Subject: Robot vacuum for our appliance customer

Hello,

We supply floor-care machines to a large household appliance maker. They want a round robot vacuum cleaner for flats with hard floors and low carpet, which can also wipe with a damp cloth. We plan 60,000 a year. Prices are renegotiated every year, always downward, so parts and assembly together must not exceed €48.

It must pass under furniture 90 mm off the floor. The body may be up to 360 mm across, and the empty robot may weigh up to 2.5 kg. It should work in orderly rows at 0.2 m/s or more, cross 12 mm sills with the mop taken off, and pick up dirt lying 10 mm outside its own flank. It must stop at stairs, and notice furniture before it pushes with 6 N.

The ratings on the box are settled: 2,000 Pa of suction, 15 W, and 100 minutes on a charge. The battery must be 7.4 V nominal, to suit our service testers. We need at least 500 ml for dust and 150 ml for water. Owners must be able to empty both without turning the robot over. A robot standing still must not wet the floor.

It has to work with our present dock. This has two spring contacts 64 mm apart, 45 mm behind the robot's front edge, which reach surfaces 8 to 13 mm above the floor. Its infrared beacon is approached head-on. The mains adapter gives 12 V and 1 A through a 5.5 x 2.1 mm plug.

Expect hair, sand and spilt water. The robot must meet IEC 60335-2-2, and no finger may reach the fan when the dust container is out.

Please send us a layout and your reasons for it.

Regards,
Purchasing, floor care

**Design reasoning**

## What the floor and the price ask

I plan for 2.15 kg empty. With 0.15 kg of dust and 0.18 kg of water that makes 2.48 kg, or 24.3 N. The hard cases are:

- **12 mm sill.** If the two drive wheels carry everything, each has 12.2 N. A 65 mm wheel meets the edge with a lever of √(32.5² − 20.5²) = 25 mm, so each wheel needs 0.31 N m.
- **Stair edge.** The robot must stop before its front support passes the edge.
- **Sand.** Grains of 0.5 mm fall at about 3.7 m/s, so the air must rise faster than that.
- **€48.** Every extra motor or sensor unit has to earn its place.

## Four choices that set the layout

| Choice | Taken | Alternative, and why it loses |
|---|---|---|
| Pick-up | Two side brushes feed a plain 64 x 11 mm mouth | A roller brush with a 170 mm mouth. The same 3.5 l/s would rise at only 1.9 m/s, so the roller must throw the dirt, and it needs another motor and gearbox. |
| Guidance | Gyro and wheel encoders | A laser turret. About 20 mm of turret leaves a 70 mm body; a 360 mm circle could win the volume back, but the price does not allow the unit. |
| Dust bin | In the middle, lifted out from above | A drawer at the tail, about 87 mm behind the axle. Its 0.15 kg of dust would take 0.15 x 9.81 x 87 / 122 = 1.0 N off a caster that has about 3 N. In the middle it takes 0.2 N. |
| Water | Valved tank, pushed out by a small air pump | A gravity drip is cheaper, but wets the floor when the robot stands. |

The body is 320 mm across and 78 mm high. The bin sits between the wheel modules. Tank and blower are behind it; battery, main board and caster are ahead and balance them.

## Air that carries sand

The mouth passes 3.5 l/s through about 690 mm², which is 5 m/s. A short duct leads into the bin, and a rubber flap keeps dust in when the bin is carried. Mesh, foam and a pleated filter stand at the bin's rear wall.

The blower is a bought 9 W brushless unit. Its 50 mm impeller at 22,000 rpm has a rim speed of 58 m/s, and half of 1.2 x 58² gives 2,000 Pa. Its duct has a grille. Five slots would be 8.6 mm wide, too narrow for a 12 mm test finger, but a small child's, 5.6 mm thick, would pass. So there are eight, of 50 / 8 − 1.4 = 4.9 mm, and the suction must be tested with them.

## Wheels that climb and drop

Each wheel hangs on an arm that is also its gearbox. Three 4:1 stages at 18 mm centres make a 54 mm arm and a 64:1 ratio. The motor lies on the pivot axis, so its leads hardly move. The arm drops 27°, or 24.5 mm at the axle, and then works a switch.

- **Speed:** 4,700 / 64 = 73 rpm, or 0.25 m/s at 7.4 V. On a flat pack (6,000 x 0.45 / 0.52 − 1,300) / 64 = 61 rpm, or 0.21 m/s.
- **Torque:** 12.5 mN m at stall x 64 x 0.65 = 0.52 N m, and an estimated 0.45 on a flat pack, against 0.31 needed.
- **Grip:** the sill's edge asks for a friction of 25 / 20.5 = 1.2. A smooth tyre can't be counted on for that, so the 1.8 mm lugs must hook the edge, or be made deeper.
- **Teeth:** the last acetal pinion sees 0.31 / 0.0144 = 21.5 N. Over 4 mm of face, with a form factor of 0.32, that is 28 MPa. At stall it is 47 MPa, so endurance needs a test.
- **Axle:** the wheel's middle is 3.5 mm outside the sintered bush. 12.2 N bends the 6 mm axle to about 2 MPa.

The arm spring gives an estimated 5 N at the tyre, against at least 5.4 N of weight. That margin is thin: both must be measured, and the spring softened if it lifts the body.

The caster's 18 mm roller cannot climb 12 mm. The fork's cheeks slope at 41° and ride up the edge first.

With the caster on the sill, 122 mm ahead of the axle, the underside sinks by 12 mm at 122 mm behind it. It has only 11 mm there, so a flat tail would touch the floor. From 103 mm behind the axle it therefore slopes up at 8.5°. At that point it sinks by 12 x 103 / 122 = 10.1 mm, which leaves 0.9 mm. The slope costs the tank about 1 ml.

## Brushes, bumper and eyes

The brushes turn 95 mm from the centre line and sweep a radius of 77 mm. They reach 12 mm past the flank, and inward to 18 mm from the centre line, so they sweep dirt into the path of the mouth, which spans 32 mm to each side. A 43:1 train gives 120 rpm. Its 0.02 N m is 0.26 N at the tips, with 1 N at peak; bristle drag has to be measured.

The bumper moves 4 mm on two springs, which give 2.2 N where its two switches trip.

Three infrared pairs look down. The front one is 33 mm ahead of the trailing caster's contact, so from 0.25 m/s the robot must brake at 0.25² / (2 x 0.033) = 0.95 m/s², and harder by what it rolls before it reacts, which has to be worked out. The controller shorts the motors for this.

## Water only while it drives

The full tank has about 54 mm of head, or 0.53 kPa. Its inlet and outlet valves open at 2 kPa, so the head alone drips nothing. Warming the shut-in air by 1.47 / 101 x 293 = 4.3 °C does open the outlet, and less is enough after a drive, which leaves that air under pressure. So the lid needs a fine vent that leaks less than the pump delivers and that no drop can block; its bore has to be worked out. A felt wick spreads the water over the cloth. The mop plate floats on two springs and pulls off for carpets. A lift must hold its cloth off the floor whenever the robot stands, even without current. That takes the springs' 3 N from under the tail, 60 mm behind the axle, and so 3 x 60 / 122 = 1.5 N off the caster; the load left there and the lift's drive, room and cost have to be worked out.

## Pieces and processes

At 60,000 a year moulds pay for themselves. Gears, wheel covers, hubs and the whole brush drive are common to both sides, which saves moulds.

| Pieces | Material | Process, and what it asks |
|---|---|---|
| Shell, bumper, lid, front panel, chassis, housings, ducts | ABS | Injection moulding; walls mostly of 2 to 2.5 mm, draft, slides for side openings |
| Dust bin and its lid | Clear ABS | Injection moulding; 3° on the bin, so that it lifts free at once |
| Tank and its lid | ABS | Injection moulding, then an ultrasonic weld on a ridge |
| Step and output gears, lid hinges, caster fork | Acetal | Injection moulding |
| Brush gear cover, caster roller | PA6 | Injection moulding |
| Infrared windows | PC | Injection moulding |
| Motor pinions | Brass C360 | Turned and hobbed |
| Axles, caster stem | Steel C10C | Cold headed, zinc plated |
| Tyres, brush arms | TPE | Moulded over their hubs |
| Dock contacts | Brass C260 | Stamped, nickelled, tabs folded over in the chassis |
| Foams, felts, flap | Foam, felt, rubber | Die cut |

Motors, blower, pump, switches, latch, mesh, pleated filter, valves and battery are bought. Two cells in series give 7.4 V and two in parallel give 4.4 Ah, or 32.6 Wh.

## Leads, assembly and service

Leads run from the main board's edges, and those to the rear lie in combs on the wheel housings. Plugs differ by series and number of ways, so that a switch lead does not match a motor or battery socket. The blower does share a 4-way plug with the cliff boards. Their leads are too short for its socket, but its own lead can reach the right cliff socket, so its plug and its socket need a mark of blue paint, which isn't in the model yet.

Gearboxes are closed first. Then the chassis takes sensors, caster, ducts, arms, brush drives, blower and boards. The shell, with lid and keys already fitted, goes on with seven screws from below, and the bumper follows. Battery, bin, tank and mop come last. They and the side brushes come off without opening the body. A drive wheel does not: I accept that for the price.

## Check against the brief

| Target | Verdict |
|---|---|
| €48 | Not costed: all parts and assembly must be priced before release. Served by gyro guidance, no roller brush, brushed motors and shared gear parts |
| 60,000 a year | Not shown. The processes suit it; cavities, cycle times and assembly time have to be worked out |
| 90 mm furniture, 360 mm body | Met: 78 and 320 mm, side brushes apart |
| 2.5 kg | Met: 2.15 kg |
| 0.2 m/s, orderly rows | Speed met at 0.25 on 7.4 V; 0.21 on a flat pack is too close, so measured speed must set the cut-off voltage. Rows to be tested |
| 12 mm sill | To be tested. Torque suffices, grip hangs on the lugs, and with the nose raised the tail clears the floor, but only by 0.9 mm |
| 10 mm past the flank | Reach met: 12 mm; pick-up to be tested |
| Stairs | To be tested, at 0.95 m/s² or more |
| Under 6 N on furniture | To be tested; slanting hits may need about 5 N |
| 2,000 Pa | To be tested; the blower is rated for it |
| 15 W | To be tested. Blower and logic take 10.3 W, wheel and brush motors about 4.4 W at rated torque. Only 0.3 W is left for the pump and the regulator's loss, so both have to be worked out to fit |
| 100 minutes, 7.4 V | Met at 15 W: 25 of 32.6 Wh |
| 500 ml dust, 150 ml water | Met as room: 560 ml beside the filters, and 180 ml. How full the bin gets before dust blocks its inlet flap is to be tested |
| Emptied without turning over | Met: both lift out upward under one lid |
| No wetting at rest | Not met as drawn. The valves hold back the tank's water only until it warms, and the damp cloth still lies on the floor |
| Dock and adapter | Contacts met: 64 mm apart, 45 mm back, 10.6 mm high; 5.5 x 2.1 socket met; 12 V suffices for the 8.4 V charger, which must keep to 1 A. Homing with the two receivers in the nose is to be tested |
| Hair, sand, spilt water | To be tested; drains in the tank's well and a dam on the deck guard the main board |
| IEC 60335-2-2, fan out of reach | Fan met: the 4.9 mm slots stop even a small child's finger of 5.6 mm. The rest is to be tested |

The model that follows still lacks the tank's vent, the mop's lift and the blue marks on the blower's plug and socket, and all three hold up its release. Next:

1. Design the vent and the lift, and price them.
2. Measure the suction behind the grille.
3. Drive over a 12 mm sill.

design.py (build123d, millimetres) builds the pieces and their assembly, and ends with product, the parts list, where each made piece names the folder of its shop programs. Its other words: bodies: what moves as one, the first standing still; joins: how the copies of a body hold; joints: a tree, each at 0 in the pose drawn; after: joints that move first; holds_by: the pair that keeps a setting, or hand, or load; loose: taken away before the rest moves; lifted: off the floor for this move; stops: copies that meet at the end of a range; couples: gears, screws, belts and cables; followers: pushed along until they touch; rolls: how it runs on the floor; springs: their two ends; cables: drawn only; order: each copy with the way it comes from, and how far; show: about six seconds of the product at work; comes_out: pulls right out; along: threaded on before the wire is fixed; bends: pressed aside as the other moves; limbs: a latch, tab or flap that bends as part of its piece; yearly: how many are made in a year; spec: the ratings, loads, sizes and flows of such a product; drives: what moves each axis; tools: tool points with their payload. Part 1 of 4:

FILE: design.py
"""Robot vacuum cleaner, 320 x 78 mm: two sprung drive wheels, a caster, two side brushes, a blower and a mop. x is forward, y left."""
import functools
import math
from collections import namedtuple

from build123d import *


SIDES = (1, -1)  # left, right
WALL, THIN, RIB = 2.5, 2, 1.4  # skins, inner walls, ribs
DRAFT = 1  # degrees

# Body
RADIUS, HEIGHT = 160, 78
LEAN = 1.8  # degrees by which the white wall leans in
BAND_Z, SKIRT_Z, RIM_Z = 18.5, 22.5, 76.5  # foot of the black band, foot and top of the white wall
RIM_IN, GROOVE_R, GROOVE_Z = 154.5, 151, 73
SHELL_END, BUMPER_END = -1, 5.5  # the gap at each side lies between them
INNER_R, SPLIT_Z = 150, 31  # wall behind the bumper, and where chassis and shell meet on it
GAP_RIB = (0.3, 9, 152, 66.5)  # stands on that wall in each gap: from x to x, out to y, top
FLOOR_Z, FLAT_R = 11, 135  # underside, flat out to this radius
FLOOR_TOP = FLOOR_Z + WALL
RAMP = (BAND_Z - FLOOR_Z) / (RADIUS - 1.5 - FLAT_R)
TAIL_X, TAIL_RISE = -116, 0.15  # behind this the underside slopes up, and clears the floor while the caster stands on a 12 mm sill
DECK_Z = 71  # under lid and front panel
CEILING = DECK_Z - WALL
TOWERS = [(113, 64), (113, -64), (-20, 141), (-20, -141), (-66, 122), (-66, -122), (-149, 0)]  # shell screws
TOWER_Z = 56
FLOOR_RIB_Z = 19.5
FLOOR_RIBS = [[(-20, 130.5), (-20, 155)], [(12, 130.5), (12, 147)], [(-49, 122), (-66, 122), (-73, 135)], [(-49, 90), (-69, 90)], [(60, 107), (72.5, 113)],
              [(62.5, 40), (62.5, 66), (55, 86)], [(31, 66), (62.5, 66)], [(62.5, 52), (73, 74.5), (107, 74.5), (113, 64), (128, 72.5)], [(93, 34), (117.5, 52), (113, 64)]]  # left half

# Rear vents
VENT_Z = (32.5, 63)
VENT_WIDE, VENT_PITCH, VENT_SLANT = 3, 11, 36
VENT_FIRST, VENT_EDGE, VENT_COUNT = 76, 76.5, 9  # foot of the outermost slot, side of the field, slots a side
SCOOP_Z, SCOOP_DEEP, SCOOP_SHIFT = (29.5, 66), 1.2, 9  # the shallow scoop round them

# Top disc and control strip
DISC_R, DISC_Z, SEAM_X, SEAM_GAP = 146, 76, 55, 0.8
DISC_UNDER = DISC_Z - WALL
STRIP_TIP, STRIP_WIDE = 42, (22, 36)  # width at its round tip and at the front edge
PLATE_TIP, PLATE_WIDE, PLATE_Z = 61, (13, 31), (73.5, 74.8)  # the sunk white plate
KEY_X, KEY_SIZE, KEY_PITCH = 111.5, (38, 13), 23
CHANNEL_Z = 71.7  # underside of the trough that carries the strip
PANEL_SCREWS = [(60.5, 85.5), (60.5, -85.5), (60.5, 54.5), (60.5, -54.5), (122, 35), (122, -35)]  # one each side of a hinge takes the open lid's leverage
PANEL_SEAT = 68
KEY_BOARD_Z, KEY_SCREWS = 67.5, [(0, 13.5), (0, -13.5)]
KEY_SWITCH_HIGH = 4.3

# Lid hinges and latch
HINGE_X, HINGE_Y, HINGE_Z = 69, 70, 70.5
HINGE_WIDE, HINGE_PIN, HINGE_REACH, HINGE_ARC, HINGE_FOOT = 12, 4, 9, (15.3, 19.7), (63.8, 68.3)
HINGE_SCREWS = (36, 44)
LID_OPEN = 94
LATCH_X, LATCH_SIZE, LATCH_PUSH = -128, (7, 11, 16), 1.3  # the shut lid is pressed this much further to let go
STRIKER_Z, STRIKER = 65.8, (4, 2.4, 4)  # its tip; length, neck and head

# Bumper
BUMPER_FOOT, SHOULDER_Z = 23, 71.5
WINDOW_Z, WINDOW_HIGH, WINDOW_BEVEL, WINDOW_SUNK = 52, 11.5, 1.6, 2.1
SIDE_WINDOW, SIDE_ANGLE = 64, 65.5
NOSE_WINDOW = 82
BUMPER_TRAVEL = 4
LIP_R, LIP_Z = 145.5, (DECK_Z + 0.2, 73.2)
COLUMN_R, COLUMN_ANGLES = 156.6, (-83, -48, -22, 22, 48, 83)  # retainer screws
STOP_RIBS = {27: 0, 43: 0.35}  # on which the bumper bottoms: angle, and relief, so that a slanting hit works the switch too
RETAINER_Z = 18
GUIDE_X, GUIDE_Y, GUIDE_PEG = 135.5, 48, 4  # tongues below, springs above
SIDE_TONGUE, SIDE_TRAVEL = (22, 36, 142), 3  # from x to x, in to y; its room inward, for a hit on the flank
BUMP_SPRING = dict(wire=0.35, outer=5, active_coils=10, free_length=21, fitted_length=17.2)  # the two give 2.2 N where the switches trip
BUMP_SPRING_X, BUMP_SPRING_Z = 130, 65.5
BUMP_ANGLE, PUSHER_R, BUMP_SWITCH = 35, 154.05, (145.05, -5)  # switch: radial, and along the wall from its pusher

# Switch panel, in a frame turned to its middle
PANEL_ANGLE, PANEL_WIDE, PANEL_TOP = -131, 40, 53.5
ROCKER_Y, ROCKER_Z, ROCKER_R, ROCKER_WELL = -7, 45, 153, (21, 13)
JACK_Y, JACK_Z, JACK_R, JACK_WELL = -10.5, 32, 157.7, (14, 37.5)  # the recess runs down to the foot: width, top
ROCKER_RIM, ROCKER_CUT, ROCKER_DEEP, ROCKER_TILT = (15, 10.5, 1.5), (13.5, 8.5), 10.5, 11
POWER_BOARD, POWER_SCREWS = (132, 153.5, -19, 11), [(136, -15), (149.5, 6.5)]

# Gear trains: a pinion, two step gears and an output gear in a row
Train = namedtuple("Train", "module teeth face radius wall pin")
WHEEL_TRAIN = Train(module=0.6, teeth=48, face=4, radius=17.7, wall=1.8, pin=16)
BRUSH_TRAIN = Train(module=0.5, teeth=42, face=3, radius=13.3, wall=1.6, pin=12)
PINION_TEETH, PRESSURE_ANGLE, SHIFT, BACKLASH = 12, 20, 0.3, 0.06
PLATE, GEAR_PIN, GEAR_GAP = 2, 2, 0.5  # case floor and cover, pin, room between gear faces
PINION_Z, PINION_BORE, PIN_SEAT = 2.4, 2, 1.97  # reamed, and pressed on the knurl of the motor's shaft; the hole in plastic that grips a pin
MOTOR_D, MOTOR_SHAFT, MOTOR_BOSS, MOTOR_SCREW, MOTOR_TAB = 24.4, 2, 6, 8.5, 8  # 300 and 370 can motors
WHEEL_MOTOR, BRUSH_MOTOR = 30.8, 12.3  # lengths of their cans

# Wheel modules
WHEEL_D, WHEEL_WIDE, RIM_D, LUGS, LUG_DEEP = 65, 17, 56, 24, 1.8
AXLE_X, AXLE_Z, TRACK = -13, WHEEL_D / 2, 237
ARM, ARM_Y, ARM_DROP = 54, 88, 27  # pivot to axle, the motor's face, degrees
PIVOT_X = AXLE_X + ARM
SLEEVE_D, STUB_D = 29, 8  # the arm's two journals
CASE_SCREWS = [(4, 13.6), (4, -13.6), (66, 15), (66, -15)]  # the pair above and below the axle holds the cover shut against the overhung wheel
BUSH = (6, 10, 10)  # sintered bush
AXLE_HEAD, AXLE_HEX, HUB_Z = (8, 3), 5, (28.5, 34)  # hexagons, and the hub's seat from the motor's face
HORN_THICK, HORN_EDGE, HORN_TIP, HORN_EYE = 4, 3, 33, (-5, 22)
HOOD_X, HOOD_Y, FENDER_X, FENDER_Y = (AXLE_X - 37, PIVOT_X + 20.5), (85.3, 111.3), AXLE_X + 42.5, (106.4, 131.5)
HOOD_Z, FENDER_Z = 60.5, 68.3
HOOD_SCREWS = [(HOOD_X[0] - 4.5, 97), (FENDER_X + 4.5, 119), (HOOD_X[1] + 4.5, 97)]
ARM_SPRING = dict(wire=0.7, outer=6, active_coils=54, free_length=47.6, fitted_length=77, initial_tension=2.2)  # fitted from horn to tongue; each hook reaches on into its eye
ANCHOR, SPRING_WINDOW = (6, 3), (55, 6.4)  # the tongue that holds the spring: width, thickness; the opening over it
COMB_X, COMB_SLOTS, COMB_HIGH = (8, -40), ((88.4, 1.3), (91.2, 1.5)), 6.8  # on the roof, for the leads to the rear: each slot's y and width
DROP_SWITCH = (PIVOT_X - 9.1, 100.2)  # at full drop the lever stands midway between switching and its stop
ENCODER_GAP, MAGNET, MAGNET_BORE = 0.8, (13, 2.5), 1.98

# Side brushes
BRUSH_X, BRUSH_Y, BRUSH_FACE = 90, 95, 37  # output shaft, height of the motor's face
BRUSH_EARS, EAR_THICK, EAR_PILOT = [(20, 17), (20, -17), (58, 0)], 2.3, 5.7  # the case's ears, and the depth of the holes under them
BRUSH_SHAFT, BRUSH_HEX = 6, 5
HUB_D, HUB_CORE, HUB_SPAN, HUB_SEAT = 24, 17, (5, 13), 8.5
TUFTS, TUFT_SPAN, TUFT_Z, TUFT_DROOP, TUFT_ROOT, BRUSH_ARM = 3, (16, 78), 11, 13, 3.2, 24  # the tips pass 12 beyond the flank
TUFT_BEND = 8  # degrees by which the floor bends the bristles up
BRUSH_TURN = 4 * 360 / BRUSH_TRAIN.teeth

# Caster
CASTER_X, CASTER_TRAIL, ROLLER_D, ROLLER_WIDE, ROLLER_SEAT = 115, 6, 18, 13, 1.95
ROLLER_THROAT = 1.7  # the roller's pin snaps through it, and comes out for cleaning
SKID_FOOT, SKID_SLOPE = (0, 2.5), 41  # the fork's cheeks ride up a 15 mm step until the roller takes over
CASTER_WELL, CASTER_ROOF, CASTER_BOSS = 35.4, 26.5, 36
STEM_D, STEM_LONG, STEM_HEAD, FORK_Z = 4, 16.5, (7, 1.5), 19

# Battery, charging pads and infrared sensors
BATTERY_X, BATTERY = 72.5, (37.6, 70, 37.6)  # four 18650 cells
BAY, BAY_ROOF = (40, 73.4), 51.8  # at the mouth; under the roof the pack still has 1 across and 2 along
PLUG_AT, PLUG_ROOM, PLUG_ROOF, PLUG_BODY = (60.3, 41.2), (14.6, 7.8), 30, (11.9, 4.8, 10)  # a niche at each end takes a finger, and the left one the pack's plug
DOOR, DOOR_THICK, DOOR_SCREW = (42.8, 94), 2.2, 42.4
PAD_X, PAD_Y, PAD_SIZE, PAD_TAB, PAD_THICK, PAD_BEND = 115, 32, 14, (4, 3), 0.4, 0.4
SENSOR_ANGLES = (0, SIDE_ANGLE, -SIDE_ANGLE)
CLIFF_R, CLIFF_CELL, CLIFF_LEDGE, CLIFF_Z, CLIFF_SCREW = 142, 7.6, 0.6, (16.5, 30), 11.5
SEPTUM = 1.2  # black wall between two infrared parts
EYE_R, EYE_Z, EYE_EAR = 135, 55.4, 1.5  # infrared boards behind the windows, and the ears of their hoods
Eye = namedtuple("Eye", "emitter detector screw notch")  # y of the left pair and of its screw; width of the opening in the shell
NOSE_EYE, SIDE_EYE = Eye(14, 23, 30.5, 56), Eye(4.5, 13.5, 21, 40)  # the curved pane mirrors inward, away from the detectors
EYES = (NOSE_EYE, SIDE_EYE, SIDE_EYE)
TUNNEL_D, TUNNEL_R, DOCK_Y = 3.6, 150.5, 3.8  # bore and mouth of a hood's tunnels; the two dock receivers

# Bin, filters and air ways
BIN_X, BIN_Y, BIN_TOP, BIN_DRAFT = (-74.8, 22.8), 74.8, 65, 3  # at the rim; 640 ml, of which the filters take 80
WELL_X, WELL_Y = (-78.5, 26.5), 81  # at the deck
BIN_LID_Z, BIN_SEAL, BIN_LAND, BIN_SKIRT = 66.1, 1.5, 1, 10  # the foam is squeezed 0.4 on the rim's narrow land
BIN_HINGE, BIN_LUG, BIN_KNUCKLE, BIN_LID_OPEN = (30, -77.9), 3.5, 5, 180  # x of a lug from the middle, y of the pins; a lug's width
CATCH_WIDE, CATCH_THICK, CATCH_Z, CATCH_GRIP, CATCH_BEND = 20, 1.5, 48, 0.8, 4  # the thumb latch: 8 N free it
BIN_RIB_Y, BIN_RIB_Z, BIN_PLAY = 66, 42, 0.2  # ribs that locate the bin between its gaskets
HANDLE_R, HANDLE_Z, HANDLE_WIDE = 30, 70.2, 4
INLET, OUTLET = (0, 43, 54, 13), (-34, 26, 50, 14)  # ports: y, z, width, height
GASKET, GASKET_GAP, GASKET_RIM = 3, 2.1, 3.5
LIP_FOOT, LIP_THICK, LIP_FLARE, LIP_BEND = 2, 0.95, 3.2, 0.4  # lip seals of 40 Shore A at the ports: each presses on the bin with about 1 N
FILTER_X, FILTER_Y, FILTER_WIDE, FILTER_WALL = -52.3, -21, 84, 1.5
FILTER_TOP, FILTER_TAB = 63.5, (24, 10)
MESH, FOAM, HEPA, FOLDS = 0.3, 4, 10, 64  # 0.022 m2 of medium pass 3.5 l/s
FLAP, FLAP_ROOT, FLAP_OPEN = (60, 21, 0.5), 4, 60  # over the inlet; its top strip is bonded
MOUTH_X, MOUTH, MOUTH_SCREW, MOUTH_Z = 30, (11, 64), 38.5, 8.8  # the air rises at 5 to 6 m/s; 0.5 mm sand falls at 3.7
DUCT_FRONT, DUCT_WIDE, DUCT_TOP = 37.8, 69, 54
BLOWER_AT, BLOWER_Z, BLOWER_INLET = (-110, -42), 39, 24
SCROLL_R, SCROLL_HIGH, IMPELLER_D, VANES = 29, 18, 50, 9
BLOWER_EAR, BLOWER_EARS, SPOUT = 36, (85, 235, 295), (-30, 12, 29)  # spout: its end, its two sides
PLENUM_TOP, PLENUM_NECK, PLENUM_SCREWS = 37, 64, [(-94, -8), (-112, -63)]
EXHAUST = (12, 28, 23)

# Water tank, its air pump and the mop
TANK_X, TANK_Y, TANK_R, TANK_DRAFT = -83.8, (8.6, 106), 144.5, 1.5  # its well, at the deck; the tank holds 180 ml
TANK_TOP, TANK_WALL, TANK_PLAY = 69, 1.5, 0.5
FILLER, FILLER_D, TANK_GRIP, GRIP_POCKET, WELD_RIDGE = (-120, 27), 14, (-104, 60), (18, 16, 10), 0.4
DRIP, VALVE_D, VALVE_LONG, VALVE_BEAD = (-94, 22), 5, 4, 5.9  # the tank is sealed: water leaves while the pump drives air in, and, until the lid has its vent, also when the shut-in air warms
AIR_AT, AIR_ANGLE, AIR_STEP = (-93, 97), 23, (90.5, 25)  # the air inlet, under a step in the tank's end: its y and height
NIPPLE_D, ELBOW_D, HOSE_D, HOSE_Z, HOSE_BEND = 3, 6, 4, 19.5, 6
PUMP_X, PUMP_Z, PUMP_D, PUMP_LONG = 27, 30, 12, 26  # upright, this far from the air inlet
KERB_Z, DRAINS, DAM_X = 21, (32, 66), 29  # spills stay in the well and run out below; a dam on the deck guards the boards
MOP = [(-38, 96, 10), (-90, 96, 14), (-128, 40, 60)]  # left half of the plate
CLOTH, MOP_THICK, MOP_TOP, MOP_FLOAT = 4, 2.2, 8, (-1.5, 3)  # the plate floats on two springs; it is pulled off for carpets
MOP_PIN, MOP_PIN_D, MOP_HOOK, MOP_CATCH = (-73, 86.5), 3.8, (10, 1.3), 0.7
MOP_SPRING = dict(wire=0.35, outer=5, active_coils=10, free_length=24.5, fitted_length=13.3)  # 1.5 N each; they also keep 3 N on the caster when the tank is full
MOP_SEAT = CLOTH + MOP_THICK + MOP_SPRING["fitted_length"]
HOOK_PAD, HOOK_AT, WICK, MOP_RECESS = (15, 50, 1.5), [(-52, 56), (-109.5, 26.5)], (12, 140, 1.5), 1.1

# Main board and its sockets: ways, direction of the mouth, place along that edge
BOARD = 1.6
MAIN_BOARD, MAIN_Z = (58, 122, -56, 56), 56
MAIN_SCREWS = [(62.5, 52), (62.5, -52), (117.5, 52), (117.5, -52)]
SOCKETS = {
    "right wheel": (5, 180, -42), "right drop": (2, 180, -31.5), "jack": (2, 180, -23.5), "rocker": (2, 180, -14.5), "blower": (4, 180, -3),
    "battery": (5, 180, 10.5), "pump": (3, 180, 23), "left drop": (2, 180, 31.5), "left wheel": (5, 180, 42),
    "left cliff": (4, 90, 78), "left eye": (6, 90, 91.5), "left brush": (3, 90, 104),
    "right cliff": (4, -90, 78), "right eye": (6, -90, 91.5), "right brush": (3, -90, 104),
    "left bump": (2, 0, 41), "pads": (2, 0, 32.5), "nose eye": (7, 0, 0), "keys": (6, 0, -16.5), "nose cliff": (4, 0, -30), "right bump": (2, 0, -41),
}
Series = namedtuple("Series", "pitch long high wall pins")  # pins: from the mouth back to their row
PH, EH, PLUG_LONG = Series(2, 7.6, 4.8, 0.95, 6.25), Series(2.5, 8.2, 4.3, 1.25, 6.7), 2  # JST PH and EH, side entry
POWER_SOCKETS = ("battery", "jack", "pads")  # these are EH, the others PH
WIRE_PITCH = 3.6  # where leads are soldered to the small boards

# Lever microswitch 13 x 6, as sold
SWITCH_HX = -5.4  # lever's hinge along x
SWITCH_HY = 5.3  # lever's hinge above the mounting holes
SWITCH_REACH = 10.8  # lever's length from its hinge
SWITCH_LIFT = 12.5  # lever's slope at rest
SWITCH_WIDE = 3.2  # lever width
SWITCH_ROLLER = 0  # roller diameter, 0 for a plain lever
SWITCH_RISE = 0  # roller's axis above the lever
SWITCH_L = 12.8  # case length
SWITCH_H = 6.5  # case height
SWITCH_T = 5.8  # case thickness
SWITCH_BELOW = 1.5  # mounting holes above the case's foot
SWITCH_PITCH = 6.5  # between the mounting holes
SWITCH_HOLE = 2  # mounting hole
SWITCH_PX = -1.5  # plunger from the middle, along x
SWITCH_PD = 1.6  # plunger diameter
SWITCH_TX = [-5.08, 0, 5.08]  # terminals along x
SWITCH_TERM_W = 1.2  # terminal width
SWITCH_TERM_L = 3.5  # terminal length
SWITCH_TERM_T = 0.5  # terminal thickness
SWITCH_EYE = 0  # hole in the terminal, 0 for none

# Socket for a 5.5 x 2.1 barrel plug, as sold
JACK_PIN = 2.0  # centre pin
JACK_MOUTH = 6.4  # opening for the plug
JACK_WIDE = 9  # body width
JACK_HIGH = 11  # height of the front block
JACK_BLOCK = 3.5  # length of the front block
JACK_LEN = 14.5  # body length
JACK_FRONT = 13.7  # from the origin to the front face
JACK_AXIS = 6.5  # the plug's axis above the board
JACK_DEEP = 9.5  # depth that the plug enters
JACK_SLEEVE = 6  # from the origin forward to the sleeve's terminal
JACK_SIDE = [4.7, 3]  # the switch's terminal: sideways, forward
JACK_TAB = [2.4, 0.4, 3.5]  # terminals: width, thickness, length below the board

# Thread-forming screws: diameter, head diameter, head height, pilot, clearance hole
Screw = namedtuple("Screw", "d head high pilot clear")
SMALL, MIDDLE, LARGE = Screw(2.2, 4.2, 1.8, 1.75, 2.4), Screw(2.6, 4.9, 2.15, 2.1, 2.9), Screw(2.9, 5.5, 2.4, 2.3, 3.2)
M2, M2_5 = Screw(2, 4, 1.6, 1.6, 2.2), Screw(2.5, 5, 2.1, 2.05, 2.7)

CUT, KEEP = Mode.SUBTRACT, Mode.INTERSECT


# Sketches and features

def slope(degrees):
    return math.tan(math.radians(degrees))


def polar(r, degrees, about=(0, 0)):
    return about[0] + r * math.cos(math.radians(degrees)), about[1] + r * math.sin(math.radians(degrees))


def both(points):
    """The points on the left, and their mirror images on the right."""
    return [(x, side * y) for side in SIDES for x, y in points]


def turns(angles):
    return Locations(*[Rot(0, 0, a) for a in angles])


def oblong(x0, x1, y0, y1, r=0):
    with BuildSketch() as s:
        with Locations(((x0 + x1) / 2, (y0 + y1) / 2)):
            RectangleRounded(abs(x1 - x0), abs(y1 - y0), r) if r else Rectangle(abs(x1 - x0), abs(y1 - y0))
    return s.sketch


def centred(long, wide, r=0, at=(0, 0)):
    return oblong(at[0] - long / 2, at[0] + long / 2, at[1] - wide / 2, at[1] + wide / 2, r)


def track(a, b, wide):
    """A round-ended strip between two centres."""
    with BuildSketch() as s:
        with Locations(((a[0] + b[0]) / 2, (a[1] + b[1]) / 2)):
            SlotCenterToCenter(math.dist(a, b), wide, rotation=math.degrees(math.atan2(b[1] - a[1], b[0] - a[0])))
    return s.sketch


def figure(points):
    """A polygon; a third number rounds that corner."""
    with BuildSketch() as s:
        clockwise = sum(a[0] * b[1] - a[1] * b[0] for a, b in zip(points, [*points[1:], points[0]])) < 0
        Polygon(*[p[:2] for p in (points[::-1] if clockwise else points)], align=None)
        for x, y, r in (p for p in points if len(p) == 3):
            fillet(s.vertices().sort_by_distance((x, y, 0))[0], r)
    return s.sketch


def hexagon(across_flats):
    with BuildSketch() as s:
        RegularPolygon(across_flats / 2, 6, major_radius=False)
    return s.sketch


def drafted(outline, z0, z1, draft=DRAFT):
    """The outline at z0, extruded to z1 and narrowing on its way."""
    with BuildPart() as p:
        extrude(outline, abs(z1 - z0), taper=draft)
        if z1 < z0:
            mirror(about=Plane.XY, mode=Mode.REPLACE)
    return p.part.moved(Location((0, 0, z0)))


def turned(profile):
    """An (r, z) profile revolved about z, its seam to the rear left."""
    with BuildPart() as p:
        revolve(Plane.XZ.rotated((0, 0, 137)) * figure(profile), Axis.Z)
    return p.part


def along_x(outline, x0, x1, draft=0):
    """A (y, z) outline extruded from x0 to x1."""
    return drafted(outline, x0, x1, draft).moved(Plane.YZ.location)


def along_y(outline, y0, y1, draft=0):
    """An (x, z) outline extruded from y0 to y1."""
    return drafted(outline, -y0, -y1, draft).moved(Plane.XZ.location)


def pad(outline, z0, z1, draft=DRAFT):
    add(drafted(outline, z0, z1, draft))


def pocket(outline, z0, z1, draft=DRAFT):
    add(drafted(outline, z0, z1, draft), mode=CUT)


def cone(d, z0, z1, draft=0):
    """Diameter d at z0, narrowing toward z1; a negative draft widens it."""
    return turned([(0, z0), (d / 2, z0), (d / 2 - abs(z1 - z0) * slope(draft), z1), (0, z1)])


def boss(d, z0, z1, draft=DRAFT):
    add(cone(d, z0, z1, draft))


def bore(d, z0, z1, draft=0, lead=0):
    """A hole from its mouth at z0 to z1, with a lead-in chamfer."""
    way = math.copysign(1, z1 - z0)
    mouth = [(d / 2 + lead, z0), (d / 2, z0 + way * lead)] if lead else [(d / 2, z0)]
    add(turned([(0, z0), *mouth, (d / 2 - abs(z1 - z0) * slope(draft), z1), (0, z1)]), mode=CUT)


def peg(d, z0, z1, lead=0.3):
    way = math.copysign(1, z1 - z0)
    add(turned([(0, z0), (d / 2, z0), (d / 2, z1 - way * lead), (d / 2 - lead, z1), (0, z1)]))


def cross_rod(d, at, axis, a, b, draft=0):
    """A cylinder along "x" or "y", from a to b; at gives the other two coordinates."""
    with BuildSketch() as s:
        with Locations(at):
            Circle(d / 2)
    return (along_x if axis == "x" else along_y)(s.sketch, a, b, draft)


def screw_boss(screw, tip, root, deep=None):
    """A boss from its root out to its tip, cored for a thread-forming screw."""
    boss(2 * screw.d + 0.6, tip, root, -0.7)
    bore(screw.pilot, tip, tip + math.copysign(deep, root - tip) if deep else root, 0.6, 0.3)


def countersink(z, way=1):
    bore(MIDDLE.clear, z, z + way * 3, lead=1.2)


def skin(z):
    """Radius of the white wall at height z."""
    return RADIUS - (z - SKIRT_Z) * slope(LEAN)


def drum(inset, z0=BAND_Z, z1=HEIGHT):
    """The solid within the white wall's surface, less the inset."""
    return turned([(0, z0), (skin(z0) - inset, z0), (skin(z1) - inset, z1), (0, z1)])


def tail_wedge(lift):
    """What the slope takes off under the tail, raised by the lift."""
    z, end = FLOOR_Z + lift, -RADIUS - 16
    return along_y(figure([(TAIL_X + 10, z - 10 * TAIL_RISE), (end, z + (TAIL_X - end) * TAIL_RISE), (end, z - 10 * TAIL_RISE)]), -RADIUS, RADIUS)


def over_pan(lift):
    """All that lies higher than the chassis' underside by the lift."""
    return turned([(0, FLOOR_Z + lift), (FLAT_R, FLOOR_Z + lift), (170, FLOOR_Z + lift + (170 - FLAT_R) * RAMP), (170, 90), (0, 90)]) - tail_wedge(lift)


def behind(x):
    return oblong(-180, x, -180, 180)


def ahead(x):
    return oblong(x, 180, -180, 180)


# Chassis

def wheel_bay(grow, side=1):
    """Plan of a wheel module's housing at axle height."""
    (x0, x1), (y0, y1), r = HOOD_X, HOOD_Y, 4 + grow
    corners = [(x0 - grow, y0 - grow, r), (x1 + grow, y0 - grow, r), (x1 + grow, y1 + grow, r), (FENDER_X + grow, y1 + grow), (FENDER_X + grow, FENDER_Y[1] + grow, r), (x0 - grow, FENDER_Y[1] + grow, r)]
    return figure([(x, side * y, *rest) for x, y, *rest in corners])


def wheel_opening(side):
    return drafted(wheel_bay((AXLE_Z - FLOOR_Z + 1) * slope(DRAFT) - THIN, side), FLOOR_Z - 1, AXLE_Z)


def arm_seats(side):
    """The two journals of a swing arm, with their running clearance."""
    return [cross_rod(d + 0.3, (PIVOT_X, AXLE_Z), "y", side * (y - 3), side * (y + 3)) for d, y in ((SLEEVE_D, HOOD_Y[0]), (STUB_D, HOOD_Y[1]))]


def bump_switch_frame(side):
    """x lies along the wall toward the nose, y points outward."""
    r, along = BUMP_SWITCH
    at = polar(along, side * (BUMP_ANGLE - 90), polar(r, side * BUMP_ANGLE))
    return Plane((*at, SPLIT_Z + SWITCH_T / 2), (*polar(1, side * (BUMP_ANGLE - 90)), 0), (0, 0, side)).location


def switch_pegs(frame):
    return [tuple((frame * Pos(way * SWITCH_PITCH / 2, 0)).position)[:2] for way in SIDES]


def brush_frame(side):
    """The origin is on the motor's face; z points down, x to the brush."""
    return Plane((BRUSH_X, side * (BRUSH_Y - 3 * centres(BRUSH_TRAIN)), BRUSH_FACE), (0, side, 0), (0, 0, -1)).location


def blower_ears():
    return [polar(BLOWER_EAR, a, BLOWER_AT) for a in BLOWER_EARS]


def feed_frame():
    """The origin is on the floor under the tank's air inlet; x points at the pump."""
    return Location((*AIR_AT, 0), (0, 0, AIR_ANGLE))


def cliff_cell(side, inset=0):
    """The chamber of an emitter or a detector."""
    return centred(CLIFF_CELL - 2 * inset, CLIFF_CELL - 2 * inset, 1, (0, side * (CLIFF_CELL + SEPTUM) / 2))


def cliff_openings():
    """One under each pair of panes. The septum ends at the panes, so that the pair still sees a sill that touches the chassis."""
    ledge = 2 * CLIFF_LEDGE
    opening = drafted(centred(CLIFF_CELL - ledge, 2 * CLIFF_CELL + SEPTUM - ledge, 1, (CLIFF_R, 0)), FLOOR_Z, CLIFF_Z[0])
    return [Rot(0, 0, angle) * opening for angle in SENSOR_ANGLES]


def hollow_post(top, screw=MIDDLE):
    """A tall post, cored from the underside, with a pilot hole in its top."""
    boss(6.2, top, FLOOR_Z + 1, -DRAFT)
    bore(screw.pilot, top, top - 8, lead=0.3)
    bore(3 + 2 * (top - 9.5 - FLOOR_Z) * slope(DRAFT), FLOOR_Z, top - 9.5, DRAFT)


def water_seats(root):
    """The kerb round the tank's well, and the seats of the air elbow and the pump."""
    clear = (DECK_Z - 1 - KERB_Z) * slope(TANK_DRAFT) - THIN - 0.2
    pad(tank_outline(clear - 1.6) - tank_outline(clear), root, KERB_Z, 0.6)
    with Locations(feed_frame()):
        boss(ELBOW_D + 3.4, root, HOSE_Z + 2)
        bore(ELBOW_D + 0.15, HOSE_Z + 2, HOSE_Z - ELBOW_D / 2, 0.6, 0.3)
        bore(ELBOW_D - 1.5, HOSE_Z - ELBOW_D / 2, FLOOR_TOP, DRAFT)
        with Locations((PUMP_X, 0)):
            boss(PUMP_D + 3.8, root, PUMP_Z + 12, 0.6)
            bore(PUMP_D + 0.6, PUMP_Z + 12, PUMP_Z, 0.6, 0.3)
            bore(PUMP_D - 1.6, PUMP_Z, FLOOR_TOP, 0.6)
            with PolarLocations(0, 5):  # crush ribs grip the pump
                add(along_y(figure([(PUMP_D / 2 + 0.5, PUMP_Z + 11.5), (PUMP_D / 2 + 0.5, PUMP_Z), (PUMP_D / 2 - 0.04, PUMP_Z), (PUMP_D / 2 - 0.04, PUMP_Z + 10)]), -0.45, 0.45))
        pocket(oblong(0, PUMP_X, -HOSE_D / 2 - 0.45, HOSE_D / 2 + 0.45), PUMP_Z + 12, HOSE_Z - HOSE_D / 2 - 0.2, 0.6)


def mop_towers(root):
    """Each takes one of the mop's springs, pins and hooks."""
    (x, y), (wide, thick), edge = MOP_PIN, MOP_HOOK, MOP[0][1]
    for side in SIDES:
        with Locations((x, side * y)):
            boss(10.2, root, MOP_SEAT + THIN)
        pad(oblong(x - wide / 2 - 2.5, x + wide / 2 + 2.5, side * (y + 3), side * (edge + 2.5), 1.5), root, MOP_SEAT + THIN)
        pocket(oblong(x - wide / 2 - 0.7, x + wide / 2 + 0.7, side * (edge - thick - 1.8), side * (edge + 0.5)), FLOOR_Z, MOP_SEAT + THIN)
        with Locations((x, side * y)):
            bore(MOP_SPRING["outer"] + 1.2, FLOOR_Z, MOP_SEAT, DRAFT, 0.6)
            bore(MOP_PIN_D + 0.4, MOP_SEAT, MOP_SEAT + THIN, lead=0.15)


def make_chassis():
    root, brush_seat = FLOOR_Z + 1, BRUSH_FACE - depth(BRUSH_TRAIN) - PLATE
    with BuildPart() as chassis:
        # pan: the rear half carries the black band, the front half stands back behind the bumper
        add(cone(2 * INNER_R, SKIRT_Z, FLOOR_Z, DRAFT))
        add(cone(2 * RADIUS - 0.4, SKIRT_Z, FLOOR_Z, 2) & drafted(behind(SHELL_END), SKIRT_Z + 1, FLOOR_Z - 1))
        room = cone(2 * (INNER_R - WALL), SKIRT_Z + 1, FLOOR_Z, DRAFT) + (cone(2 * RADIUS - 8.8, SKIRT_Z + 1, FLOOR_Z, 2) & drafted(behind(SHELL_END - 2.7), SKIRT_Z + 2, FLOOR_Z - 1))
        add(room & over_pan(WALL), mode=CUT)
        add(turned([(INNER_R - WALL + 0.1, SKIRT_Z), (INNER_R - 0.05, SKIRT_Z), (INNER_R - 0.2, SPLIT_Z), (INNER_R - THIN, SPLIT_Z)]) & drafted(ahead(SHELL_END + 0.5), SKIRT_Z - 1, SPLIT_Z + 1))
        add(turned([(155.8, SKIRT_Z), (157.3, SKIRT_Z), (157.2, SKIRT_Z + 2.2), (156.8, SKIRT_Z + 2.8), (155.9, SKIRT_Z + 2.8)]) & drafted(behind(SHELL_END - 5), SKIRT_Z - 1, SPLIT_Z))  # lip that locates the shell
        add([drafted(track(*both([a, b])[k:k + 2], RIB + 0.2), root, FLOOR_RIB_Z) for rib in FLOOR_RIBS for a, b in zip(rib, rib[1:]) for k in (0, 2)])
        # battery bay, with the recess for its door
        pad(centred(BAY[0] + 2 * THIN, BAY[1] + 2 * THIN, 3.3, (BATTERY_X, 0)), root, BAY_ROOF + THIN)
        pad(centred(DOOR[0] + 4, DOOR[1] + 4.4, 6, (BATTERY_X, 0)), root, FLOOR_TOP + 2)
        (x, y), (long, wide) = PLUG_AT, PLUG_ROOM
        for side in SIDES:
            pad(oblong(x - long / 2 - THIN, x + long / 2 + THIN + 0.6, side * (BAY[1] / 2 - 2), side * (y + wide / 2 + THIN), 3), root, PLUG_ROOF + THIN)
        # caster well
        with Locations((CASTER_X, 0)):
            boss(CASTER_WELL + 2 * THIN, root, CASTER_ROOF + 2)
            boss(8, CASTER_ROOF + 1, CASTER_BOSS)
        pad(oblong(BATTERY_X + BAY[0] / 2, CLIFF_R - 4, -2, 2), root, CASTER_ROOF)
        # wheel bays
        for side in SIDES:
            pad(wheel_bay((AXLE_Z - root) * slope(DRAFT), side), root, AXLE_Z)
        for (x, y), back in zip(HOOD_SCREWS, (5.5, -5.5, -5.5)):
            with Locations(*both([(x, y)])):
                pad(oblong(0, back, -RIB / 2 - 0.2, RIB / 2 + 0.2), root, AXLE_Z - 1, 0.5)
                screw_boss(MIDDLE, AXLE_Z, root, 16)
        # hollows for the brush hubs, seats of their gearboxes, pockets for the bumper's tongues
        with Locations(*both([(BRUSH_X, BRUSH_Y)])):
            boss(HUB_D + 9, root, HUB_SPAN[1] + 5)
        with Locations(*[tuple((brush_frame(side) * Pos(*ear)).position)[:2] for side in SIDES for ear in BRUSH_EARS]):
            screw_boss(MIDDLE, brush_seat, root, EAR_PILOT)
        within = cone(2 * INNER_R - 2, FLOOR_Z, SPLIT_Z + 1)
        add([drafted(centred(30, 15.6, 2, (GUIDE_X + 5, side * GUIDE_Y)), root, RETAINER_Z + 4) & within for side in SIDES])
        x0, x1, y = SIDE_TONGUE
        add([drafted(oblong(x0 - BUMPER_TRAVEL - 3.2, x1 + 3.2, side * (y - SIDE_TRAVEL - 2.2), side * RADIUS, 2), root, RETAINER_Z + 4) & within for side in SIDES])
        # cliff sensor sockets, each with two chambers
        with turns(SENSOR_ANGLES):
            add(drafted(centred(CLIFF_CELL + 8, 2 * CLIFF_CELL + SEPTUM + 3.6, 1.5, (CLIFF_R + 2.2, 0)), root, CLIFF_Z[1]) & within)
            with Locations(*both([(CLIFF_R, CLIFF_SCREW)])):
                screw_boss(SMALL, CLIFF_Z[1], root, 11)
            with Locations((CLIFF_R, 0)):
                for side in SIDES:
                    pocket(cliff_cell(side), CLIFF_Z[1], CLIFF_Z[0])
        add(cliff_openings(), mode=CUT)
        # pegs of the bump switches
        for side in SIDES:
            for at in switch_pegs(bump_switch_frame(side)):
                pad(track(at, polar(2.4, side * BUMP_ANGLE, at), 3.2), root, SPLIT_Z, 0.7)
                with Locations(at):
                    peg(SWITCH_HOLE + 0.07, SPLIT_Z, SPLIT_Z + 5)
        # posts for the boards and the blower, towers for the shell's screws
        with Locations(*MAIN_SCREWS):
            hollow_post(MAIN_Z)
        for angle, eye in zip(SENSOR_ANGLES, EYES):
            with turns([angle]), Locations(*both([(EYE_R, eye.screw)])):
                hollow_post(EYE_Z - BOARD - EYE_EAR, SMALL)
        with Locations(*blower_ears()):
            hollow_post(BLOWER_Z - 1.5)
        with turns([PANEL_ANGLE]), Locations(*POWER_SCREWS):
            screw_boss(SMALL, JACK_Z - JACK_AXIS - BOARD, root, 5.6)
        with Locations(*TOWERS):
            boss(9.4, TOWER_Z, root, -DRAFT)
            bore(7.7, FLOOR_Z, TOWER_Z - 2, DRAFT)
            bore(LARGE.clear, TOWER_Z, TOWER_Z - 2)
        with Locations(*both([(BATTERY_X, DOOR_SCREW)])):
            boss(5.8, FLOOR_TOP + 10, root, -0.7)
            bore(MIDDLE.pilot, FLOOR_TOP, FLOOR_TOP + 8.8, lead=0.3)
        water_seats(root)
        mop_towers(root)
        # the ramp, and all that opens to the underside
        add(turned([(FLAT_R, FLOOR_Z - 1), (FLAT_R, FLOOR_Z), (RADIUS - 1.5, BAND_Z), (RADIUS + 1, BAND_Z + 2), (RADIUS + 1, FLOOR_Z - 1)]), mode=CUT)
        add(tail_wedge(0), mode=CUT)
        pocket(centred(*BAY, 1.5, (BATTERY_X, 0)), FLOOR_Z, BAY_ROOF)
        pocket(centred(DOOR[0] + 0.4, DOOR[1] + 0.4, 4.2, (BATTERY_X, 0)), FLOOR_Z, FLOOR_TOP, 0)
        for side in SIDES:
            with Locations((PLUG_AT[0], side * PLUG_AT[1])):
                pocket(oblong(-long / 2, long / 2, -side * 10, side * wide / 2, 1), FLOOR_Z, PLUG_ROOF)
        with Locations(PLUG_AT):
            pocket(centred(PLUG_BODY[0] + 0.2, PLUG_BODY[1] + 0.2), PLUG_ROOF, PLUG_ROOF + THIN, 0)
        with Locations((CASTER_X, 0)):
            bore(CASTER_WELL, FLOOR_Z, CASTER_ROOF, DRAFT, 0.8)
            bore(STEM_D + 0.15, CASTER_BOSS, CASTER_ROOF, lead=0.4)
        add([cutter for side in SIDES for cutter in (wheel_opening(side), *arm_seats(side))], mode=CUT)
        with Locations(*both([(BRUSH_X, BRUSH_Y)])):
            bore(HUB_D + 5, FLOOR_Z, HUB_SPAN[1] + 3, DRAFT)
            bore(BRUSH_SHAFT + 4.5, HUB_SPAN[1] + 5, HUB_SPAN[1] + 3, lead=0.4)
        with Locations(*both([(GUIDE_X, GUIDE_Y)])):
            pocket(oblong(-8, 20, -6, 6, 1), FLOOR_Z, RETAINER_Z + THIN + 0.2)
            pocket(track((-BUMPER_TRAVEL - 0.4, 0), (-0.15, 0), GUIDE_PEG + 0.3), RETAINER_Z + THIN, RETAINER_Z + 4, 0)
        for side in SIDES:
            pocket(oblong(x0 - BUMPER_TRAVEL - 1, x1 + 1, side * (y - SIDE_TRAVEL), side * RADIUS, 1), FLOOR_Z, RETAINER_Z + THIN + 0.2)
        pocket(centred(*MOUTH, 4, (MOUTH_X, 0)), FLOOR_Z, FLOOR_TOP, 0)
        with Locations(*both([(MOUTH_X, MOUTH_SCREW)])):
            bore(MIDDLE.clear, FLOOR_Z, FLOOR_TOP)
        with Locations(*PLENUM_SCREWS):
            countersink(FLOOR_Z)
        with Locations(DRIP):
            bore(VALVE_D + 4, FLOOR_TOP, FLOOR_Z, lead=0.6)
        with Locations(*[(TANK_X - 1.2, y) for y in DRAINS]):
            pocket(centred(3.6, 16, 1.5), FLOOR_Z, FLOOR_TOP, 0)
        with Locations(*both([(PAD_X + way * (PAD_SIZE / 2 + 0.6), PAD_Y) for way in SIDES])):
            pocket(centred(1.2, PAD_TAB[0] + 0.4), FLOOR_Z, FLOOR_TOP, 0)
    return chassis.part


# Upper shell

def shell_body():
    """The shell's outside, as a solid."""
    rim = [(0, SKIRT_Z), (RADIUS, SKIRT_Z), (skin(RIM_Z), RIM_Z, 0.5), (RIM_IN, RIM_Z, 1), (GROOVE_R, GROOVE_Z, 1.5), (DISC_R + 1.2, GROOVE_Z), (DISC_R + 1, DECK_Z), (0, DECK_Z)]
    ends = figure([(SHELL_END, -157.5), (SHELL_END, 157.5), (SHELL_END - 20, 177.5), (-180, 177.5), (-180, -177.5), (SHELL_END - 20, -177.5)])
    with BuildPart() as body:
        add(turned(rim) & drafted(ends, SKIRT_Z - 1, HEIGHT, LEAN))
        add(turned([(0, SPLIT_Z), (INNER_R, SPLIT_Z), (INNER_R - 0.7, DECK_Z, 1), (0, DECK_Z)]))
    return body.part


def tank_outline(inset):
    with BuildSketch() as s:
        Circle(TANK_R - inset)
        add(oblong(-170, TANK_X - inset, TANK_Y[0] + inset, TANK_Y[1] - inset), mode=KEEP)
        fillet(s.vertices(), 5.5 - inset)
    return s.sketch


def wells():
    """The rooms for bin and tank."""
    return [drafted(oblong(*WELL_X, -WELL_Y, WELL_Y, 8), DECK_Z, FLOOR_Z, BIN_DRAFT), drafted(tank_outline(0), DECK_Z, FLOOR_Z, TANK_DRAFT)]


def arch(y, wide, z0, z1, draft, r=2):
    """A (y, z) opening that is open below and narrows upward."""
    top = wide / 2 - (z1 - z0) * slope(draft)
    return figure([(y - wide / 2, z0), (y + wide / 2, z0), (y + top, z1, r), (y - top, z1, r)])


def duct_notches():
    return [along_x(arch(0, DUCT_WIDE + 1.6, FLOOR_Z, DUCT_TOP + 0.6, BIN_DRAFT, 1), WELL_X[1] - 5, WELL_X[1] + 3),
            along_x(arch(OUTLET[0], PLENUM_NECK + 1.6, FLOOR_Z, PLENUM_TOP + 0.6, BIN_DRAFT, 1), WELL_X[0] - 3, WELL_X[0] + 5),
            feed_frame() * along_x(arch(0, HOSE_D + 2.4, FLOOR_Z, HOSE_Z + HOSE_D / 2 + 0.6, BIN_DRAFT, 1), 4, 14)]


def wall_notches():
    """Openings for the switch panel, the infrared boards, and the bump switches, which they keep on their pegs."""
    return [Rot(0, 0, PANEL_ANGLE) * along_x(arch(0, PANEL_WIDE + 1.2, SKIRT_Z - 1, PANEL_TOP + 0.15, DRAFT, 2.5), INNER_R, RADIUS + 2),
            *[Rot(0, 0, angle) * along_x(arch(0, eye.notch, SPLIT_Z - 1, WINDOW_Z + 7, DRAFT), 140, INNER_R + 2) for angle, eye in zip(SENSOR_ANGLES, EYES)],
            *[Rot(0, 0, side * BUMP_ANGLE) * along_x(arch(-side * BUMP_SWITCH[1], 16, SPLIT_Z - 1, SPLIT_Z + SWITCH_T + 0.3, DRAFT, 1), 140, INNER_R + 2) for side in SIDES]]


def gap_ribs():
    x0, x1, y, _ = GAP_RIB
    return [oblong(x0, x1, side * (INNER_R - 1.5), side * y) for side in SIDES]


def hinge_slots():
    return [drafted(oblong(HINGE_SCREWS[0] - 5.5, HINGE_X + 5.5, y - HINGE_WIDE / 2 - 0.35, y + HINGE_WIDE / 2 + 0.35, 1), DECK_Z, HINGE_Z - 5) for y in (HINGE_Y, -HINGE_Y)]


def vent_slots():
    """Slanted slots, shortened where they meet the side or the middle of the field."""
    (z0, z1), run, slots = VENT_Z, slope(VENT_SLANT), []
    for k in range(VENT_COUNT):
        foot = VENT_FIRST - k * VENT_PITCH
        low, high = max(z0, z0 + (4 - foot) / run), min(z1, z0 + max(VENT_EDGE + 4.5 - foot - 4.5 * k, 0) / run + 5.5)
        slots += [track((side * (foot + (low - z0) * run), low), (side * (foot + (high - z0) * run), high), VENT_WIDE) for side in SIDES]
    return [along_x(slot, -RADIUS - 2, -130) for slot in slots]


def spring_pockets():
    return [Pos(0, side * GUIDE_Y, BUMP_SPRING_Z) * Rot(0, 90, 0) * cone(5.8, INNER_R, BUMP_SPRING_X, 0.6) for side in SIDES]

def make_upper_shell():
    under_rim = GROOVE_Z - WALL
    with BuildPart() as shell:
        add(shell_body())
        room = turned([(0, SKIRT_Z - 1), (skin(SKIRT_Z - 1) - WALL, SKIRT_Z - 1), (skin(73.3) - WALL, 73.3), (RIM_IN, 73.3), (GROOVE_R + 1, under_rim), (DISC_R + 3.2, under_rim), (DISC_R + 3, CEILING), (0, CEILING)])
        behind_scoop = drum(WALL, SKIRT_Z + 4) - Pos(SCOOP_SHIFT, 0) * drum(WALL + SCOOP_DEEP - SCOOP_SHIFT)
        add((room - behind_scoop) & drafted(behind(SHELL_END - 2.9), SKIRT_Z - 2, HEIGHT, LEAN), mode=CUT)
        add(turned([(0, SKIRT_Z - 1), (INNER_R - THIN + 0.2, SKIRT_Z - 1), (INNER_R - 0.7 - THIN, CEILING), (0, CEILING)]), mode=CUT)
        add([drafted(rib, SPLIT_Z, GAP_RIB[3], 0.6) for rib in gap_ribs()])
        # exhaust vents in their scoop
        add(drum(-2, *SCOOP_Z) - Pos(SCOOP_SHIFT, 0) * drum(SCOOP_DEEP - SCOOP_SHIFT) & drafted(behind(-130), SKIRT_Z, HEIGHT, 0), mode=CUT)
        add(vent_slots(), mode=CUT)
        # wells for bin and tank; the chassis is their floor
        walls = [drafted(oblong(WELL_X[0] - THIN, WELL_X[1] + THIN, -WELL_Y - THIN, WELL_Y + THIN, 8 + THIN), DECK_Z - 1, FLOOR_Z, BIN_DRAFT), drafted(tank_outline(-THIN), DECK_Z - 1, FLOOR_Z, TANK_DRAFT)]
        add([wall & over_pan(WALL + 0.4) for wall in walls])
        add(wells(), mode=CUT)
        pad(tank_outline(-RIB) - tank_outline(0), DECK_Z, DECK_Z + 1, 0)  # rim against spills
        pad(centred(RIB, 272, 0, (DAM_X, 0)), DECK_Z, DISC_UNDER - 0.6, 0)
        add(duct_notches(), mode=CUT)
        add(wall_notches(), mode=CUT)
        with turns([PANEL_ANGLE]):
            pad(oblong(153, 154.8, -7, 7), GROOVE_Z + 0.8, PANEL_TOP + 0.8, 0.6)  # backs the panel's top edge, with two gussets
            gusset = along_y(figure([(144, CEILING + 1), (144, CEILING - 1), (152, PANEL_TOP + 1.3), (154, PANEL_TOP + 1.3), (154, GROOVE_Z - 1), (149, GROOVE_Z - 1), (149, CEILING + 1)]), -8, 8)
            add([drafted(oblong(140, 156, side * 4 - 0.8, side * 4 + 0.8), GROOVE_Z, PANEL_TOP, 0.6) & gusset for side in SIDES])
        with Locations(*both([(DROP_SWITCH[0] + 1.8, DROP_SWITCH[1])])):
            pad(centred(RIB, 8), CEILING + 0.5, HOOD_Z + SWITCH_T + 0.3)  # keeps a drop switch on its pegs
        with Locations((STRIP_TIP + 7, 0)):  # under the tip of the strip
            boss(8, DECK_Z - 0.1, PLATE_Z[0] - 0.1)
            bore(5.2, PLATE_Z[0], DECK_Z, DRAFT)
        # pockets for the bumper springs
        add([drafted(oblong(BUMP_SPRING_X - THIN, 150, side * GUIDE_Y - 4.4, side * GUIDE_Y + 4.4, 1), CEILING + 1, BUMP_SPRING_Z - 4.3) & cone(2 * INNER_R - 3, SPLIT_Z, DECK_Z) for side in SIDES])
        add(spring_pockets(), mode=CUT)
        # hinge slots with the seats for the hinge pins
        with Locations(*both([(HINGE_X, HINGE_Y)])):
            pad(centred(8.4, 2 * HINGE_REACH + 4.4, 1), CEILING + 1, HINGE_Z - 4)
            add(along_y(track((0, HINGE_Z), (0, DECK_Z + 3), HINGE_PIN + 0.2), -HINGE_REACH - 0.3, HINGE_REACH + 0.3), mode=CUT)
        add(hinge_slots(), mode=CUT)
        # latch, key window, cups for the front panel's screws, bosses for the chassis screws
        pocket(centred(LATCH_SIZE[0] + 0.2, LATCH_SIZE[1] + 0.2, 0.3, (LATCH_X, 0)), CEILING, DECK_Z, 0)
        pocket(centred(KEY_SIZE[0] + 7, 35, 9, (KEY_X, 0)), CEILING, DECK_Z, 0)
        with Locations(*PANEL_SCREWS):
            boss(9, CEILING + 0.2, PANEL_SEAT - THIN)
            bore(5.6, DECK_Z, PANEL_SEAT, DRAFT, 0.4)
            bore(SMALL.clear, PANEL_SEAT, PANEL_SEAT - THIN)
        with Locations(*TOWERS):
            screw_boss(LARGE, TOWER_Z, DECK_Z - 0.1, CEILING - TOWER_Z)
    return shell.part


# Bumper

def window_outline(long, grow=0):
    return track((WINDOW_HIGH / 2 - long / 2, WINDOW_Z), (long / 2 - WINDOW_HIGH / 2, WINDOW_Z), WINDOW_HIGH + 2 * grow)


def bumper_span():
    return drafted(ahead(BUMPER_END), RETAINER_Z - 1, HEIGHT + 1, 0.6)


def make_bumper():
    section = [(skin(BUMPER_FOOT), BUMPER_FOOT), (skin(SHOULDER_Z), SHOULDER_Z, 7), (155.7, HEIGHT, 0.8), (153, HEIGHT, 0.8), (GROOVE_R - 0.3, LIP_Z[1], 1), (LIP_R, LIP_Z[1]), (LIP_R, LIP_Z[0]),
               (152, LIP_Z[0]), (153.7, 74.8), (154.7, 74.8), (skin(SHOULDER_Z) - WALL, SHOULDER_Z - 0.5), (skin(BUMPER_FOOT) - WALL, BUMPER_FOOT)]
    with BuildPart() as bumper:
        add(turned(section) & bumper_span())
        # three windows with bevelled edges
        for angle, long in zip(SENSOR_ANGLES, (NOSE_WINDOW, SIDE_WINDOW, SIDE_WINDOW)):
            with turns([angle]):
                add(along_x(window_outline(long), 140, RADIUS + 2), mode=CUT)
        outside = bumper.faces().sort_by(SortBy.AREA)[-2:].sort_by(lambda f: f.bounding_box().max.X)[-1]
        chamfer([edge for hole in outside.inner_wires() for edge in hole.edges()], WINDOW_BEVEL, WINDOW_SUNK, reference=outside)
        # screw columns, ribs that press the switches, stop ribs, seats for the springs
        inside = drum(WALL / 2, BUMPER_FOOT, 75.4) & turned([(150, BUMPER_FOOT), (RADIUS, BUMPER_FOOT), (RADIUS, 68), (155.5, 75.4), (153.5, 75.4), (150, 69)])
        with turns(COLUMN_ANGLES):
            add(drafted(track((COLUMN_R, 0), (RADIUS + 2, 0), 5.6), HEIGHT, BUMPER_FOOT - 1, 0.55) & inside)
            with Locations((COLUMN_R, 0)):
                bore(SMALL.pilot, BUMPER_FOOT, BUMPER_FOOT + 8, 0.6, 0.3)
        with turns([BUMP_ANGLE, -BUMP_ANGLE]):
            add(drafted(track((PUSHER_R + 0.8, 0), (RADIUS + 2, 0), 2.4), HEIGHT, SPLIT_Z, 0.55) & inside)
        for angle, relief in STOP_RIBS.items():
            tip = INNER_R + 0.75 + polar(BUMPER_TRAVEL, angle)[0] + relief
            with turns([angle, -angle]):
                add(drafted(track((tip, 0), (RADIUS + 2, 0), 2.4), HEIGHT, SPLIT_Z, 0.55) & inside)
        seat = BUMP_SPRING_X + BUMP_SPRING["fitted_length"]
        add([drafted(oblong(seat - 0.1, RADIUS, side * GUIDE_Y - 3, side * GUIDE_Y + 3), HEIGHT, BUMP_SPRING_Z - 3.5, 0.6) & inside for side in SIDES])
    return bumper.part


def window(long):
    with BuildPart() as pane:
        add(along_x(window_outline(long, -0.1), 140, RADIUS) & drum(WINDOW_SUNK - 0.3))
        add(along_x(window_outline(long, 2), 140, RADIUS) & drum(WALL))  # flange, bonded inside the bumper
        add(drum(WALL + 1.3), mode=CUT)
    return pane.part


def make_side_window():
    return window(SIDE_WINDOW)


def make_nose_window():
    return window(NOSE_WINDOW)


def retainer_span():
    return drafted(ahead(BUMPER_END), BUMPER_FOOT + 1, RETAINER_Z - 1)


def make_bumper_retainer():
    inner, outer, shelf = COLUMN_R - 2.2, RADIUS - 0.2, RETAINER_Z + THIN
    with BuildPart() as retainer:
        add(turned([(inner, RETAINER_Z), (outer - 0.1, RETAINER_Z, 0.8), (outer, BUMPER_FOOT), (outer - 1.6, BUMPER_FOOT), (outer - 1.7, shelf), (inner, shelf)]) & retainer_span())
        with turns(COLUMN_ANGLES):
            pad(oblong(inner + 0.05, outer - 1, -4, 4), shelf - 0.2, BUMPER_FOOT)
            pocket(track((inner - 3, 0), (COLUMN_R, 0), SMALL.head + 0.6), RETAINER_Z, shelf, 2)
            with Locations((COLUMN_R, 0)):
                bore(SMALL.clear + 0.2, RETAINER_Z, BUMPER_FOOT, DRAFT)
        # four tongues under the chassis; the front ones carry the pegs that hold the bumper in
        x0, x1, y = SIDE_TONGUE
        tongues = [tongue for side in SIDES for tongue in (oblong(GUIDE_X - 3.2, RADIUS, side * GUIDE_Y - 5, side * GUIDE_Y + 5, 2), oblong(x0, x1, side * y, side * RADIUS, 1))]
        add([drafted(tongue, RETAINER_Z, shelf, 0) & cone(2 * inner + 2, FLOOR_Z, SPLIT_Z) for tongue in tongues])
        with Locations(*both([(GUIDE_X, GUIDE_Y)])):
            peg(GUIDE_PEG, shelf, shelf + 3, 0.5)
    return retainer.part


# Lid, front panel and control strip

def wedge(tip, wide, grow=0):
    """A strip with a round tip that widens toward the front edge and runs on past it."""
    r, x = wide[0] / 2, tip + wide[0] / 2
    spread = math.degrees(math.atan2((wide[1] - wide[0]) / 2, DISC_R - x))
    start = polar(r + grow, 90 + spread, (x, 0))
    end = (DISC_R + 6, start[1] + (DISC_R + 6 - start[0]) * slope(spread))
    with BuildSketch() as s:
        with BuildLine():
            ThreePointArc(start, (tip - grow, 0), (start[0], -start[1]))
            Polyline((start[0], -start[1]), (end[0], -end[1]), end, start)
        make_face()
    return s.sketch


def top_disc():
    return turned([(0, DISC_UNDER), (DISC_R, DISC_UNDER), (DISC_R, DISC_Z, 0.9), (0, DISC_Z)])


def ring_rib(r, foot=DECK_Z):
    return turned([(r + 0.1, foot), (r + RIB - 0.2, foot), (r + RIB - 0.1, DISC_UNDER), (r, DISC_UNDER)])


def make_lid():
    with BuildPart() as lid:
        add(top_disc() & drafted(behind(SEAM_X - SEAM_GAP / 2), DECK_Z, HEIGHT, 0))
        pocket(wedge(STRIP_TIP, STRIP_WIDE, 0.6), DECK_Z, HEIGHT, 0)
        # a rib that meets the deck when the latch is pressed, bosses for the hinges, the latch's striker
        add(ring_rib(DISC_R - 2.2, DECK_Z + LATCH_PUSH + 0.2) & drafted(behind(-8) - oblong(-180, TANK_X, TANK_Y[0] - 3, TANK_Y[1] + 3), FLOOR_Z, HEIGHT, 0))
        with Locations(*both([(x, HINGE_Y) for x in HINGE_SCREWS])):
            screw_boss(SMALL, HINGE_FOOT[1], DISC_UNDER + 0.5, 5.8)
        long, neck, head = STRIKER
        arrow = [(neck / 2, DISC_UNDER), (neck / 2, STRIKER_Z + 2.6), (head / 2, STRIKER_Z + 2.4), (head / 2, STRIKER_Z + 1.8), (0.7, STRIKER_Z)]
        add(along_x(figure([*arrow, *[(-y, z) for y, z in reversed(arrow)]]), LATCH_X + long / 2, LATCH_X - long / 2, 0.6) & drafted(centred(long, 2 * head, 0, (LATCH_X, 0)), DISC_UNDER, STRIKER_Z - 1, 0.6))
        pad(centred(long + 0.4, neck + 0.4, 0, (LATCH_X, 0)), DISC_UNDER, DISC_UNDER - 0.5, 0)
    return lid.part


def make_lid_hinge():
    """A gooseneck about its pivot, sized for the 9 N on the open lid at which the robot tips."""
    (inner, outer), half = HINGE_ARC, HINGE_WIDE / 2
    with BuildPart() as hinge:
        neck = along_y(oblong(-outer - 1, 2, -outer - 1, DISC_UNDER - HINGE_Z), 0, half, 0.6) & cross_rod(2 * outer, (0, 0), "y", 0, half, 0.6)
        add(neck - cross_rod(2 * inner + 0.12, (0, 0), "y", half, 0, 0.6))
        add(along_y(oblong(-2, 2, -inner - 1, 0), 0, half, 0.6))  # its rear face meets the front panel when the lid is open
        add(cross_rod(HINGE_PIN + 1.2, (0, 0), "y", 0, half, 0.6))
        add(along_y(oblong(HINGE_SCREWS[0] - HINGE_X - 3, -inner - 1, HINGE_FOOT[0] - HINGE_Z, HINGE_FOOT[1] - HINGE_Z), 0, half, 0.6))
        mirror(about=Plane.XZ)
        with Locations(Rot(90, 0, 0), Rot(-90, 0, 0)):
            peg(HINGE_PIN, 0, HINGE_REACH)
        with Locations(*[(x - HINGE_X, 0) for x in HINGE_SCREWS]):
            bore(SMALL.clear, HINGE_FOOT[0] - HINGE_Z, HINGE_FOOT[1] - HINGE_Z)
    return hinge.part


def pill(grow=0):
    return track((KEY_SIZE[1] / 2 - KEY_SIZE[0] / 2, 0), (KEY_SIZE[0] / 2 - KEY_SIZE[1] / 2, 0), KEY_SIZE[1] + 2 * grow)
